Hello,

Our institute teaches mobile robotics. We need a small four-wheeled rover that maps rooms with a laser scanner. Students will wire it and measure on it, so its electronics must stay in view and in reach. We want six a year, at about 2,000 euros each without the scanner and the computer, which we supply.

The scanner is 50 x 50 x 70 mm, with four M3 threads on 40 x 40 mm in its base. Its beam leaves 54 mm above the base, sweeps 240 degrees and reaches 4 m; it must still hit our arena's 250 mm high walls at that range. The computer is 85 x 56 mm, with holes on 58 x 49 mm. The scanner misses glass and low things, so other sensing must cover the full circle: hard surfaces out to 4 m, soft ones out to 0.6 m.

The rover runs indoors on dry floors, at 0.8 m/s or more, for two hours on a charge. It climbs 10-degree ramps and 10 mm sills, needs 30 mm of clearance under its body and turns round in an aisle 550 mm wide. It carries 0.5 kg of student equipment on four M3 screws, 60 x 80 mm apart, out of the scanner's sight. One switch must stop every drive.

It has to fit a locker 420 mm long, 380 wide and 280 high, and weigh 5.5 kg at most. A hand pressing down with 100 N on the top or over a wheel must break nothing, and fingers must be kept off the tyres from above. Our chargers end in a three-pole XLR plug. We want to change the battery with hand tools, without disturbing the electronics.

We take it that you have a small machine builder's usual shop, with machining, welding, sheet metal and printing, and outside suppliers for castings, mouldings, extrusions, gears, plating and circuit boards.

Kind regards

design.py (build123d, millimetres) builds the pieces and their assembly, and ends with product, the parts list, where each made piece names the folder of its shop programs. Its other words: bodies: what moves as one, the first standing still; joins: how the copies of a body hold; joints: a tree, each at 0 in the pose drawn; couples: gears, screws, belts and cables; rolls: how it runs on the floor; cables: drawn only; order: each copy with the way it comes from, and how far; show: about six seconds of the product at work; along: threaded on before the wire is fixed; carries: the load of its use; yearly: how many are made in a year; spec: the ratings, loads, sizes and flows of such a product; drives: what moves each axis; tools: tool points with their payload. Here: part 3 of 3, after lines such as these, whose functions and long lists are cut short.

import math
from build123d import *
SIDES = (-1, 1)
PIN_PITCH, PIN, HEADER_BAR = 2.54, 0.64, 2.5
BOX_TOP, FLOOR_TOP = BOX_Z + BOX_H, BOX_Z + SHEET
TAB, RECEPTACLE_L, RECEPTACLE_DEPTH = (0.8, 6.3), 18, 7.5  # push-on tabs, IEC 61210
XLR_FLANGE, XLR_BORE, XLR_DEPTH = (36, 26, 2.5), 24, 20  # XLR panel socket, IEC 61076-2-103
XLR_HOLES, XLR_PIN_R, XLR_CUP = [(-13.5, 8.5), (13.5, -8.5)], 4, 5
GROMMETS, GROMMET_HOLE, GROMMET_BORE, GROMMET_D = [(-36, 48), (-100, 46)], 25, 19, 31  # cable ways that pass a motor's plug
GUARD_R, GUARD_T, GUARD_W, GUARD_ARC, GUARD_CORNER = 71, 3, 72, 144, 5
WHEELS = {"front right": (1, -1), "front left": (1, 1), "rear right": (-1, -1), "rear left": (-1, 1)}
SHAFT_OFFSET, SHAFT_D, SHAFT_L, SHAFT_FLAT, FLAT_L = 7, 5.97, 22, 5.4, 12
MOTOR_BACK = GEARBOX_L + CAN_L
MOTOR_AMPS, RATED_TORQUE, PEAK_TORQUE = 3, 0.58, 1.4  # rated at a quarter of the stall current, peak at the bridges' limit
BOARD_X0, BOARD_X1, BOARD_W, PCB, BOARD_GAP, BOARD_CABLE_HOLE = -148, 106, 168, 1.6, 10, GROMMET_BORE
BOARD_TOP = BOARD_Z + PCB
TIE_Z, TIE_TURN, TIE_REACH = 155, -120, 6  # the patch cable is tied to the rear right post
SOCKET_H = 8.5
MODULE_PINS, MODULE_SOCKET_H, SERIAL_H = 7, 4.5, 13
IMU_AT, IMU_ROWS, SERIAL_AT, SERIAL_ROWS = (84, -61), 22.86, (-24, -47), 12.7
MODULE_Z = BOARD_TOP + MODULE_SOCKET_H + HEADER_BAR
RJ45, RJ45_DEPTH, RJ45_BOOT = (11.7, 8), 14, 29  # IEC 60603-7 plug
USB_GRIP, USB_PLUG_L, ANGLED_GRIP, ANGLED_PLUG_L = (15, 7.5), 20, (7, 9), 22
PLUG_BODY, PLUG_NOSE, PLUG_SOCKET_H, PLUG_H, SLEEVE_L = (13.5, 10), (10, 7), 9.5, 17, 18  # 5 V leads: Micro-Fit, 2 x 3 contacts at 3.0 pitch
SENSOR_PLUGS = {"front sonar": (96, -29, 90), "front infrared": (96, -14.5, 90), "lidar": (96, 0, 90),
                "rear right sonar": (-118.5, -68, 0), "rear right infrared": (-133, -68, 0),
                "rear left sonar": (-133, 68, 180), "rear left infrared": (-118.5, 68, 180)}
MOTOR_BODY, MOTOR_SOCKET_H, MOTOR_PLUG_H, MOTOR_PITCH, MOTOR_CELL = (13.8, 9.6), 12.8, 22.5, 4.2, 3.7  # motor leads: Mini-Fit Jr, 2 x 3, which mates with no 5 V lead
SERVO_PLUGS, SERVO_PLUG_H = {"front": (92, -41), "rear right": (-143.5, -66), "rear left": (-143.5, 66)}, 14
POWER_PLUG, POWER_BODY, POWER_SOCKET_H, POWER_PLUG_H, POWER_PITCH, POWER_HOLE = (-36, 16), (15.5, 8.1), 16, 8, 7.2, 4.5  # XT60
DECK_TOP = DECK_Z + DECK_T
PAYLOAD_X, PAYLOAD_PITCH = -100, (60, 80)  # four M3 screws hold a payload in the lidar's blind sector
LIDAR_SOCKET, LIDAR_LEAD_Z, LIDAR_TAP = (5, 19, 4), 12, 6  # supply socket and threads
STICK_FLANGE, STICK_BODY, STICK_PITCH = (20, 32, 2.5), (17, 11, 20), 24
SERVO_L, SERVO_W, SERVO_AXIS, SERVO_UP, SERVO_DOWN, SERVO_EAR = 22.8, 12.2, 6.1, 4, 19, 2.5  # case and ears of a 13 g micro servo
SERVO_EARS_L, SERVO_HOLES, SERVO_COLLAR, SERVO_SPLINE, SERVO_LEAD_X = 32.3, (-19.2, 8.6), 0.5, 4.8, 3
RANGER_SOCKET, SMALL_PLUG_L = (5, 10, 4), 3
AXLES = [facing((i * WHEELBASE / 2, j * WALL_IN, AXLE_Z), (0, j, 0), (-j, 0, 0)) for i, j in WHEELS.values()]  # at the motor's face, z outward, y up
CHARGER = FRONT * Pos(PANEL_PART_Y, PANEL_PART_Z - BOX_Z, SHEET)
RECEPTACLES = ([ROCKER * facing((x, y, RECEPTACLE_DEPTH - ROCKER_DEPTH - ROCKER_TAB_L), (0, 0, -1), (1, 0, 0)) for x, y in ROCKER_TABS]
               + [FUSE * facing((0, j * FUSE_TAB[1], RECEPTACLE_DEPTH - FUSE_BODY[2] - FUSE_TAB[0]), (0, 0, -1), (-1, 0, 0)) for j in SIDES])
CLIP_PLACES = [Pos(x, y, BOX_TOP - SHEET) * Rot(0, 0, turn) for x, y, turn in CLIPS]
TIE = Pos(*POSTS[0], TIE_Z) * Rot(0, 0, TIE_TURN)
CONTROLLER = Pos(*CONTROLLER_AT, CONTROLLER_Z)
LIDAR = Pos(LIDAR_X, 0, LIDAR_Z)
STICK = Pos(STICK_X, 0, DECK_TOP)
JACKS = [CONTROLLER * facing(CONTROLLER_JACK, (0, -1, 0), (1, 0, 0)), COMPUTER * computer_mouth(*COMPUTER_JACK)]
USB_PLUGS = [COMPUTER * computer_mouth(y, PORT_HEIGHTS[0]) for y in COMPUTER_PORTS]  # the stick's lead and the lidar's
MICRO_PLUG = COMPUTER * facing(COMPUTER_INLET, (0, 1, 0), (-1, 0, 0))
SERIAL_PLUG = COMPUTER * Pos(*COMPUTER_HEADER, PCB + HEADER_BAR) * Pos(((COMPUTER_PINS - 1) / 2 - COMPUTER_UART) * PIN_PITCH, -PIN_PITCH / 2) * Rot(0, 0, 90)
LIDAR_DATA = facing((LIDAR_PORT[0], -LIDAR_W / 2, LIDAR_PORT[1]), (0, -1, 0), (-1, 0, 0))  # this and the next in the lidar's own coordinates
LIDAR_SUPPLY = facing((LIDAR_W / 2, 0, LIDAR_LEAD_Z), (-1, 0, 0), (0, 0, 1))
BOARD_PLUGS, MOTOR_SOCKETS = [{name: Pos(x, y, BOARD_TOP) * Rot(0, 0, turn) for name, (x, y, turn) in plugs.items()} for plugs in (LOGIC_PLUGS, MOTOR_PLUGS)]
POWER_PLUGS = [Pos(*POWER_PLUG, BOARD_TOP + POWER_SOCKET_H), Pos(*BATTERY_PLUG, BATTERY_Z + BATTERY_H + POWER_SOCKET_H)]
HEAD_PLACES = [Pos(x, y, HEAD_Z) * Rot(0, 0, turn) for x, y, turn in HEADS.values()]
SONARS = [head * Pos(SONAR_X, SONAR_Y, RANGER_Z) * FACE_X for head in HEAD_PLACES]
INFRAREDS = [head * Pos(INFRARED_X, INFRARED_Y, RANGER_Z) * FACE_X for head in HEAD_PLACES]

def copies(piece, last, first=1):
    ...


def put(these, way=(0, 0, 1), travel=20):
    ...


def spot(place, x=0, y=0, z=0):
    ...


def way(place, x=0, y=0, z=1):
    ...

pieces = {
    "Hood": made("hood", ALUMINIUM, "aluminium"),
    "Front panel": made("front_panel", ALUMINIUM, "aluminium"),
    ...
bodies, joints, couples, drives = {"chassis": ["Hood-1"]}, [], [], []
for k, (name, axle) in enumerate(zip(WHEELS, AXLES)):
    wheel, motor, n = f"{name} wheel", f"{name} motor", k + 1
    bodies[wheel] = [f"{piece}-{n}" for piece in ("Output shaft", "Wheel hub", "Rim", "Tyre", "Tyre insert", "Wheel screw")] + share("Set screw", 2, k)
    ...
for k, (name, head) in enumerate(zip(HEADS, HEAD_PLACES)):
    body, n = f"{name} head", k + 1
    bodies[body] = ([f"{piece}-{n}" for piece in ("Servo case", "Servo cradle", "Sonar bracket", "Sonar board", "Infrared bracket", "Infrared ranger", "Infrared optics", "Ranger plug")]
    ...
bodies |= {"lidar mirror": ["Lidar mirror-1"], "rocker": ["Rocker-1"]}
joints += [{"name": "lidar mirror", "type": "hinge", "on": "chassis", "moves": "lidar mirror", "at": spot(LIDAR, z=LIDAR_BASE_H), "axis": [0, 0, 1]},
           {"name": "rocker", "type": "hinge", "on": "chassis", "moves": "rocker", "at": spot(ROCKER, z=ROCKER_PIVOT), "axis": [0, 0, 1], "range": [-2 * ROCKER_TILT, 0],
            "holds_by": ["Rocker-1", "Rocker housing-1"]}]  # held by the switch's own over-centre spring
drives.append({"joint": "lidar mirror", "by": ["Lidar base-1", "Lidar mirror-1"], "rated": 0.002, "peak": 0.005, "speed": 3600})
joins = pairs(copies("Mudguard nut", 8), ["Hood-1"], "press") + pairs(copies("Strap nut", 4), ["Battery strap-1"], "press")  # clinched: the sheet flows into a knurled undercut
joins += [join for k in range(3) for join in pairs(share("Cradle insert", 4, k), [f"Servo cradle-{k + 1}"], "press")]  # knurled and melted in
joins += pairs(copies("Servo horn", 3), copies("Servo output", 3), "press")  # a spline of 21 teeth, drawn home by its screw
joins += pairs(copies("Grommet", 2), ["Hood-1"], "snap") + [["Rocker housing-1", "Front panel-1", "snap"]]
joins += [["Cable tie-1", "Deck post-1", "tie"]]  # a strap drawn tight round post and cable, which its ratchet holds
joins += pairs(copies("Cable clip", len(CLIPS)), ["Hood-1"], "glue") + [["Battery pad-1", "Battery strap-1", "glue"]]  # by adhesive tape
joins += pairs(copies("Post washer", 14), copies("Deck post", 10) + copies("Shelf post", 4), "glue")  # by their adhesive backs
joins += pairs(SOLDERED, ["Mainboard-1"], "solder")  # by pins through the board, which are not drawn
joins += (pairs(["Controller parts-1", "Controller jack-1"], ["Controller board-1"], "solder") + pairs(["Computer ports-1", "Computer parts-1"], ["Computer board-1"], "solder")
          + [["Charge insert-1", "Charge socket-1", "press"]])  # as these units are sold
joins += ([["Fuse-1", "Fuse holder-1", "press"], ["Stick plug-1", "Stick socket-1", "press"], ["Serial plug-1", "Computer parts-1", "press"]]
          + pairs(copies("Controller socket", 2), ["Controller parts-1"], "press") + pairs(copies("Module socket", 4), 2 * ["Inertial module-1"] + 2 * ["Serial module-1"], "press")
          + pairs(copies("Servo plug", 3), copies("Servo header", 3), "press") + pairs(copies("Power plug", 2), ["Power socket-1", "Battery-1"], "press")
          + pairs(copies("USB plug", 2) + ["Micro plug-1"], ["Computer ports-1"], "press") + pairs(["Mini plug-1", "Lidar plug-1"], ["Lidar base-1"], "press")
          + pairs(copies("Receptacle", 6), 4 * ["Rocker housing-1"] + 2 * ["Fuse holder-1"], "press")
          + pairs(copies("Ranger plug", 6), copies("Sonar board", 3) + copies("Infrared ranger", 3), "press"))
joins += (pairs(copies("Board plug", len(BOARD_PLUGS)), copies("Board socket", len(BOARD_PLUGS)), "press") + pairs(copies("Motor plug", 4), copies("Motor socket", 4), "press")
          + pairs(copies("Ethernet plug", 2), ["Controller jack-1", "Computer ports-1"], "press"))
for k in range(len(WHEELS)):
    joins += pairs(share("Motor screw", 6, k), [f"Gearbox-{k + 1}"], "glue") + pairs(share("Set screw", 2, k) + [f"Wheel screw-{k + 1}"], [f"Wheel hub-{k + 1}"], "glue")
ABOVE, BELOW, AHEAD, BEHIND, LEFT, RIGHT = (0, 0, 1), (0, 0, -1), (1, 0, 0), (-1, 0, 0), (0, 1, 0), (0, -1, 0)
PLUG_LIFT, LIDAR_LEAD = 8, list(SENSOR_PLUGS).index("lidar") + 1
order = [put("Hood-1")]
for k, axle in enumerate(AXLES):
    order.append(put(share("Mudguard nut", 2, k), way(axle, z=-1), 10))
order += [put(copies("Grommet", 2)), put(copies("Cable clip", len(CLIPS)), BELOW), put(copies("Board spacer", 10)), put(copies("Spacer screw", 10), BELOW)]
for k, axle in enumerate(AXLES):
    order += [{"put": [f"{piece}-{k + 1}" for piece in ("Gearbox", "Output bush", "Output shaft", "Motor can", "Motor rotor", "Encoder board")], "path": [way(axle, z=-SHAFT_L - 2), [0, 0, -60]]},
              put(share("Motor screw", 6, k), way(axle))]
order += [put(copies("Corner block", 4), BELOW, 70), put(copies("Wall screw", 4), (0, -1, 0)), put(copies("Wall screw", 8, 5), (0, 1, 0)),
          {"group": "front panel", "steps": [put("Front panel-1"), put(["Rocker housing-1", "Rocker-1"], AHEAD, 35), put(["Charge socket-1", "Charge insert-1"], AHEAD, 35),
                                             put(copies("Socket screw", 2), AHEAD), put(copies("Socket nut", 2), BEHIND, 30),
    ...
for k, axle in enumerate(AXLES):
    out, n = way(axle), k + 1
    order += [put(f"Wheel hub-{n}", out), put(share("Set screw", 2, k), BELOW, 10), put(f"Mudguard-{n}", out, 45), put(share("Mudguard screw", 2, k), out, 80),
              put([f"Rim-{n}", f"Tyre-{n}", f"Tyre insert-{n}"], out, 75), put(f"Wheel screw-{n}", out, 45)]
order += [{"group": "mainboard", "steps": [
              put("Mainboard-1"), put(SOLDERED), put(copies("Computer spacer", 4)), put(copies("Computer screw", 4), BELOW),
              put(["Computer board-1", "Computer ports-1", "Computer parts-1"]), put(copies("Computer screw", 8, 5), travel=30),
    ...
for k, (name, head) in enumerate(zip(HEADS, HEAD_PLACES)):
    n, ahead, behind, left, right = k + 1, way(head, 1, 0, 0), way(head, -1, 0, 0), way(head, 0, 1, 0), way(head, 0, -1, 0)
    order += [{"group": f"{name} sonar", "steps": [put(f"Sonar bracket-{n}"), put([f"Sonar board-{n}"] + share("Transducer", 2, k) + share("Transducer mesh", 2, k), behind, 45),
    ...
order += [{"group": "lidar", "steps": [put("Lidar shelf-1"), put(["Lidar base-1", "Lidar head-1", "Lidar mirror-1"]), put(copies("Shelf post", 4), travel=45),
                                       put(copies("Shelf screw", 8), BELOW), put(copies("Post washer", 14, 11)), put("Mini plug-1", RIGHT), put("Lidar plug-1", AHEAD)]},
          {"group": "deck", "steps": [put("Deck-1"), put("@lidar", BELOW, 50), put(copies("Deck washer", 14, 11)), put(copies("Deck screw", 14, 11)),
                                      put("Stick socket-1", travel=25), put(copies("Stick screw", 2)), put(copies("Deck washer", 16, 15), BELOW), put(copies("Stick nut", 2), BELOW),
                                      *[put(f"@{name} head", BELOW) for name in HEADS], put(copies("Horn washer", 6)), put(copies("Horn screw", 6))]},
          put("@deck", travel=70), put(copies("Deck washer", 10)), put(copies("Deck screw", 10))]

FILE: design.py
# The deck goes on and comes off with no lead across the gap: each of its twelve leads has one plug at the open front or rear, or at a head, and these go in last
order += [put(copies("USB plug", 2), BEHIND, 45),
          {"put": [f"Board plug-{LIDAR_LEAD}", f"Plug sleeve-{LIDAR_LEAD}"], "path": [[0, 0, PLUG_LIFT], [0, 45, 0], [75, 0, 0]]},
          {"put": ["Servo plug-1"], "path": [[0, 0, PLUG_LIFT], [80, 0, 0]]}, {"put": copies("Servo plug", 3, 2), "path": [[0, 0, PLUG_LIFT], [-45, 0, 0]]},
          *[{"put": [f"Ranger plug-{n}"], "path": [way(head, -PLUG_LIFT, 0, 0), way(head, 0, side * 45, 0)]}
            for n, (side, head) in enumerate([(side, head) for side in SIDES for head in HEAD_PLACES], 1)],
          put(["Radio stick-1", "Stick plug-1"])]

# Supply rails
#   12.8 V, 20 A: battery -> XT60 -> 20 A fuse -> 2-pole rocker (the stop: it cuts every drive) -> XT60 -> mainboard, on 2.5 mm2 wire.
#     The peak is 4 x 3 A for the motors and 3 A for the converters: 15 A, three quarters of the fuse. The XLR socket charges through the same fuse.
#   5 V, 5 A: converter U13 -> computer (micro-B lead), controller (header), lidar, rangers, modules; the stick and the lidar's data go by USB.
#   5 V, 3 A: converter U14 -> the three servos.
# Loads
#   Wheel motors: four H-bridges, each with a comparator that chops at 3 A whatever the controller does, in driving and in braking; no state of
#     a bridge shorts its motor, and with no signal the wheels coast. A resettable fuse in each motor's lead holds its rated 1.4 A and opens on a lasting stall.
#     An interlock keeps a bridge's two diagonals from conducting together, whatever its inputs do.
#     One six-core lead each, on a 4.2 mm plug of 8 A: 2 x 0.5 mm2 for the motor, four cores for the encoder.
#   Servos: controller's timer outputs, three-core leads. Sonars: I2C, four wires. Infrared rangers: analogue inputs, three wires.
#     The 3.0 mm sockets carry 5 V only, all on the same pins, and those that stand together are wired alike, so their plugs may change places.
#   Lidar mirror: the scanner's own driver, on its supply lead. Controller to computer: Ethernet. Inertial module: I2C, and one wire for its interrupt.

def on(place, point, heading, body="chassis"):
    """A point of a cable and its heading, given in the coordinates of a place."""
    return [body, spot(place, *point), way(place, *heading)]


def via(point, heading):
    return ["chassis", list(point), list(heading)]


def lead(d, colours, *through):
    """One cable for each colour, laid round a common route."""
    radius = d / 2 / math.sin(math.pi / len(colours)) if len(colours) > 1 else 0
    last = Vector(through[0][2]).normalized()
    across, wires = Plane((0, 0, 0), z_dir=last).x_dir, [[] for _ in colours]
    for body, point, heading in through:
        heading = Vector(heading).normalized()
        if last.cross(heading).length > 1e-6:
            across = across.rotate(Axis((0, 0, 0), last.cross(heading)), last.get_angle(heading))
        last = heading
        for k, wire in enumerate(wires):
            place = Vector(point) + across.rotate(Axis((0, 0, 0), heading), 360 * k / len(colours)) * radius
            wire.append([body, [round(v, 2) for v in place], [round(v, 3) for v in heading]])
    return [{"d": d, "finish": f"{colour} plastic", "through": wire} for colour, wire in zip(colours, wires)]


def plug_top(name, heading=BELOW):
    return on(BOARD_PLUGS[name], (0, 0, PLUG_H + SLEEVE_L * (name in SENSOR_PLUGS)), heading)


def motor_plug_top(name):
    return on(MOTOR_SOCKETS[name], (0, 0, MOTOR_PLUG_H), BELOW)


def power_pin(k, side, heading):
    return on(POWER_PLUGS[k], (side * POWER_PITCH / 2, 0, POWER_PLUG_H), heading)


def receptacle_end(k, heading, across=0):
    """0 and 1: minus and plus into the rocker; 2 and 3: out of it; 4 and 5: into the fuse and out of it."""
    return on(RECEPTACLES[k], (0, across, RECEPTACLE_L), heading)


def clipped(k, across, down, heading):
    return on(CLIP_PLACES[k], (0, across, -down), heading)


def charge_cup(side):
    return on(CHARGER, (0, side * XLR_PIN_R, -XLR_DEPTH - XLR_CUP), BELOW)


def usb_end(k, sense):
    return on(USB_PLUGS[k], (0, 0, USB_PLUG_L), (0, 0, sense))


def angled_end(place, sense):
    return on(place, (ANGLED_PLUG_L, 0, ANGLED_GRIP[1] / 2), (sense, 0, 0))


def riser(grommet, dx, dy):
    """Straight up through a grommet and the mainboard's hole above it."""
    x, y = GROMMETS[grommet]
    return via((x + dx, y + dy, BOX_TOP - 4), ABOVE), via((x + dx, y + dy, BOARD_TOP + MOTOR_PLUG_H), ABOVE)


def encoder_end(k):
    return on(AXLES[k], (0, SHAFT_OFFSET + 15, -MOTOR_BACK - 4 - PCB), (0, 1, 0))


ORANGE, BLUE, PINK = "#e8641e", "#1c86d0", "#d9607a"
MOTOR_CORES, SERVO_CORES = ["red", "black", "green", "blue", "yellow", "white"], ["#6b3018", "red", ORANGE]
SONAR_CORES, INFRARED_CORES = ["yellow", "green", "black", PINK], ["green", "yellow", PINK]
POWER_WIRE, MOTOR_WIRE, SIGNAL_WIRE, USB_CABLE, PATCH_CABLE = 3, 1.5, 1.1, 3.5, 5

cables = [  # inside the box; the battery's leads have a loop, so that the floor can be let down and unplugged
    *lead(POWER_WIRE, ["red"], power_pin(1, 1, ABOVE), via((32, -30, 113), (-1, -0.5, -0.3)), via((10, -16, 104), (0, 1, -0.2)), via((30, -1, 103), (1, -0.2, 0.1)),
          clipped(0, -1.5, 10, AHEAD), receptacle_end(4, BELOW)),
    *lead(POWER_WIRE, ["black"], power_pin(1, -1, ABOVE), via((29, -27, 110), (-0.5, -0.7, -0.3)), via((4, -22, 96), (-0.2, 1, -0.8)), via((31, 0, 94), (1, -0.2, 0.3)),
          clipped(0, -5, 10, AHEAD), via((103, -30, 97), (0.3, -1, -0.7)), via((109, -54, 70), (0, 0.3, -0.9)), receptacle_end(0, BELOW, -1.5)),
    *lead(POWER_WIRE, ["red"], receptacle_end(5, ABOVE), via((98, 8, 97), (0.1, -1, -0.8)), via((114, -30, 93), (0.4, -1, -0.3)), via((113, -50, 79), (0, -0.2, -1)), receptacle_end(1, BELOW, -1.5)),
    *lead(POWER_WIRE, ["red"], receptacle_end(3, ABOVE), via((112, -35, 77), (0, 0.6, 1)), via((110, -12, 98), (-0.5, 0.8, 0.7)), clipped(0, 1.5, 10, BEHIND), via((49, 16, 106), (0, 0.9, -0.8)),
          clipped(1, -2, 10, BEHIND), via((-18, 47, 102), (-0.5, 0.2, 0.2)), *riser(0, 4.5, -2), via((-32, 31, 170), RIGHT), power_pin(0, 1, BELOW)),
    *lead(POWER_WIRE, ["black"], receptacle_end(2, ABOVE), via((110, -30, 68), (0, 0.6, 1)), via((108, -7, 96), (-0.5, 0.7, 0.8)), clipped(0, 5, 10, BEHIND), via((50, 15, 100), (-1, 1, 0)),
          clipped(1, -5.5, 10, BEHIND), via((-18, 39, 100), (-0.7, -0.2, 0.1)), *riser(0, 1.5, -4.5), via((-37, 30, 168.5), (-0.18, -1, 0)), power_pin(0, -1, BELOW)),
    *lead(POWER_WIRE, ["red"], charge_cup(1), via((112, 30, 48), (0, -1, -0.1)), via((101, -38, 46), (-0.2, -1, 0)), via((111, -55, 57), (0.9, 0, 0.8)), receptacle_end(1, BELOW, 1.5)),
    *lead(POWER_WIRE, ["black"], charge_cup(-1), via((117, 28, 48), (0, -1, -0.2)), via((110, -35, 46), (0, -1, 0)), receptacle_end(0, BELOW, 1.5)),
    *lead(MOTOR_WIRE, MOTOR_CORES, encoder_end(0), via((68, -12, 97), (-1, 1, 0.2)), via((42, 30, 112), (-1, 0.9, 0)), clipped(1, -2.5, 5, BEHIND), via((-22, 44, 105), (-1, 0.1, 0)),
          *riser(0, -3.5, -2), via((-53, 38.5, 169), (-1, -0.55, 0)), motor_plug_top("front right")),
    *lead(MOTOR_WIRE, MOTOR_CORES, encoder_end(1), via((64, 34, 104), (-1, 0.4, 0.4)), clipped(1, 4, 6, BEHIND), via((-20, 51, 104), (-1, 0.1, 0)),
          *riser(0, -1, 4), via((-27.5, 53.5, 164), (1, 0.16, 0)), motor_plug_top("front left")),
    *lead(MOTOR_WIRE, MOTOR_CORES, encoder_end(2), clipped(2, 0, 9, AHEAD), via((-95, 28, 103), (-0.4, 1, 0)), *riser(1, -1, -3.5), via((-113, 37, 167.5), (-1, -0.5, 0)), motor_plug_top("rear right")),
    *lead(MOTOR_WIRE, MOTOR_CORES, encoder_end(3), via((-90, 37.5, 99), (-0.5, 0.9, 0.3)), *riser(1, 0, 3.5), via((-91, 53.3, 164), (1, 0.42, 0)), motor_plug_top("rear left")),
]
cables += [
    *lead(PATCH_CABLE, [BLUE], on(JACKS[0], (0, 0, RJ45_BOOT), ABOVE), via((24, -120, 139), (-1, -0.2, -0.55)), via((11, -109, 125), (-0.05, 1, -0.4)), via((25, -88, 125), (1, 0.35, 0)),
          via((52, -77, 125), (1, 0.6, 0)), via((62, -54, 125), (-0.1, 1, 0)), via((36, -34, 125), BEHIND), via((-86, -52, 125), (-1, -0.4, 0)), via((-118, -82, 125.5), (-0.8, -0.8, 0.1)),
          via((-137, -89, 136), (-0.65, 0, 0.8)), on(TIE, (TIE_REACH, 0, 0), (0, -0.3, 1)), via((-160, -72, 174), (-0.8, 0.7, 0.3)), via((-177, -46, 168), (-0.3, 1, -0.4)),
          via((-179, -31, 160), (0, 1, -0.4)), on(JACKS[1], (0, 0, RJ45_BOOT), BELOW)),
    # The stick's and the lidar's leads have slack, so that the deck lifts clear of its posts even while they are plugged
    *lead(USB_CABLE, ["black"], usb_end(0, 1), via((-164.5, -51, 164), (-0.1, 0, 1)), via((-155, -51, 179), (1, 0, 0.3)), via((-122, -55, 175), (1, -0.1, -0.7)), via((-106, -71, 159), (0.3, -0.4, -1)),
          via((-94, -74, 140), (0.9, 0.15, -0.6)), via((-76, -70.5, 137), AHEAD), via((-54, -74.5, 138), (1, 0, 0.1)), via((-39, -60, 141), (0, 1, 0.15)), via((-40, -18, 149), (0, 1, 0.25)),
          on(STICK, (0, 0, -STICK_BODY[2]), ABOVE)),
    *lead(USB_CABLE, ["black"], usb_end(1, 1), via((-164.5, -33, 165), ABOVE), via((-151, -30, 181), (1, 0.1, 0)), via((-100, -20, 172), (0.4, -0.1, -0.7)), via((-30, -30, 166), (1, -0.25, 0)),
          via((11, -36, 168), AHEAD), angled_end(LIDAR * LIDAR_DATA, -1)),
    *lead(2.5, ["grey"], plug_top("lidar", ABOVE), via((97, 13, 180), LEFT), via((105, 38, 172), (0.1, 1, -0.3)), via((95, 52, 165), (-0.8, 0.1, -0.3)), via((81, 40, 165), (-0.2, -0.8, 0.5)),
          via((87, 11, 170), (0, -1, 0.1)), on(LIDAR * LIDAR_SUPPLY, (0, 0, -LIDAR_SOCKET[2] - SMALL_PLUG_L), ABOVE)),
    *lead(USB_CABLE, ["black"], plug_top("computer", ABOVE), via((-105, 20, 164), (-0.7, 0.2, 0.1)), via((-123, 17, 154), (-0.4, -0.6, -1)), via((-106, -3, 139), (1, -0.2, 0.3)), angled_end(MICRO_PLUG, -1)),
    *lead(SIGNAL_WIRE, ["yellow", "black", "white"], via((*SERIAL_AT, MODULE_Z + SERIAL_H), ABOVE), via((-46, -53, 176), (-1, -0.3, 0.1)), on(SERIAL_PLUG, (0, 0, SERVO_PLUG_H), BELOW)),
    *lead(SIGNAL_WIRE, ["black"], via((IMU_AT[0] + IMU_ROWS / 2, IMU_AT[1] - PIN_PITCH, MODULE_Z + 2), (-0.4, 0.3, 1)), via((70, -47, 156), (-1, 0.5, 0.5)), via((58, -43, 160), (-1, 0.1, 0)),
          on(CONTROLLER, (23, -38, PCB + SOCKET_H), BELOW)),
]

# Free loops to the heads, with slack for a quarter turn each way, also where the cradle's tail takes a lead round with it: servo, sonar, infrared ranger
LOOPS = {"front": ([((88, -38, 166), (-0.1, 0.1, 1)), ((99, -36, 177), AHEAD), ((120, -26, 160), (0.7, 0.6, -0.8))],
                   [((101, -18, 181), (0.6, 1, 0)), ((114, -14, 179), (1, -0.6, -0.1)), ((139, -40, 171), (0.4, -0.4, -0.6)), ((136, -33, 157), (0, 1, -0.6))],
                   [((102, -6, 178), (0.5, 1, 0)), ((113, 27, 169), (0.3, 1, -0.7)), ((120, 39, 145), (0.6, -0.2, -0.8)), ((133, 27, 146), (0.6, -0.6, 0.6))])}
for name, j in (("rear right", -1), ("rear left", 1)):
    inner = [((-118, j * 82, 179), (0, j, 0)), ((-126, j * 103, 171), (-0.4, j * 0.3, -0.9)), ((-141, j * 96, 143), (-1, 0, -0.2))]
    outer = [((-130, j * 84, 181.5), (0.3, j, 0)), ((-110, j * 111, 178), (0.6, j, -0.5)), ((-101, j * 125, 149), (-0.2, j * 0.3, -1)), ((-117, j * 136, 144), (-0.7, j * 0.5, 0.6))]
    LOOPS[name] = ([((-141, j * 69, 160), (0.4, j * 0.6, 1)), ((-129, j * 84, 168), (0.3, j, 0)), ((-124, j * 104, 152), (0, j * 0.7, -0.8))], *(inner, outer)[::-j])
for k, (name, (servo_loop, sonar_loop, infrared_loop)) in enumerate(LOOPS.items()):
    body, back = f"{name} head", (0, 0, -RANGER_SOCKET[2] - SMALL_PLUG_L)
    cables += lead(SIGNAL_WIRE, SERVO_CORES, via((*SERVO_PLUGS[name], BOARD_TOP + HEADER_BAR + SERVO_PLUG_H), ABOVE), *[via(*p) for p in servo_loop],
                   on(HEAD_PLACES[k], (SERVO_LEAD_X - 10, 0, -SERVO_DOWN - 10), AHEAD, body), on(HEAD_PLACES[k], (SERVO_LEAD_X, 0, -SERVO_DOWN), ABOVE, body))
    cables += lead(SIGNAL_WIRE, SONAR_CORES, plug_top(f"{name} sonar", ABOVE), *[via(*p) for p in sonar_loop], on(SONARS[k], back, ABOVE, body))
    cables += lead(SIGNAL_WIRE, INFRARED_CORES, plug_top(f"{name} infrared", ABOVE), *[via(*p) for p in infrared_loop], on(INFRAREDS[k], back, ABOVE, body))

product = {
    "name": "Four-wheel lidar research rover",
    "yearly": 6,
    "pieces": pieces,
    "bodies": bodies,
    "joins": joins,
    "joints": joints,
    "couples": couples,
    "drives": drives,
    "rolls": {"along": [1, 0, 0], "wheels": [[f"{name} wheel", f"Tyre-{k + 1}"] for k, name in enumerate(WHEELS)]},  # it also turns, by running its sides at different speeds
    "tools": [{"on": "Deck-1", "at": [PAYLOAD_X, 0, DECK_TOP], "payload_kg": 0.5}],
    "carries": [{"on": ["Deck-1"], "newtons": 5}],
    "cables": cables,
    "order": order,
    "show": [{"light": True, "seconds": 0.3},
             {"move": {"front head": 70, "rear right head": -60, "rear left head": 60, "lidar mirror": 720}, "seconds": 1},
             {"move": {"roll": 350, "front head": -70, "rear right head": 60, "rear left head": -60, "lidar mirror": 2160}, "seconds": 2},
             {"move": {"front head": 40, "rear right head": -30, "rear left head": 30, "lidar mirror": 2880}, "seconds": 1},
             {"move": {"roll": 0, "front head": 0, "rear right head": 0, "rear left head": 0, "lidar mirror": 4320}, "seconds": 2}],
    "spec": {"grams": 5200, "volts": 12.8, "watts": 25, "run_hours": 2,
             "loads": [{"on": "Mudguard-1", "newtons": 100, "way": [0, 0, -1], "at": spot(AXLES[0], y=GUARD_R, z=GUARD_W)},  # a hand that leans on it
                       {"on": "Deck-1", "newtons": 100, "way": [0, 0, -1], "at": [140, 0, DECK_TOP]},
                       {"joint": "front right wheel", "newton_metres": PEAK_TORQUE}]},
}
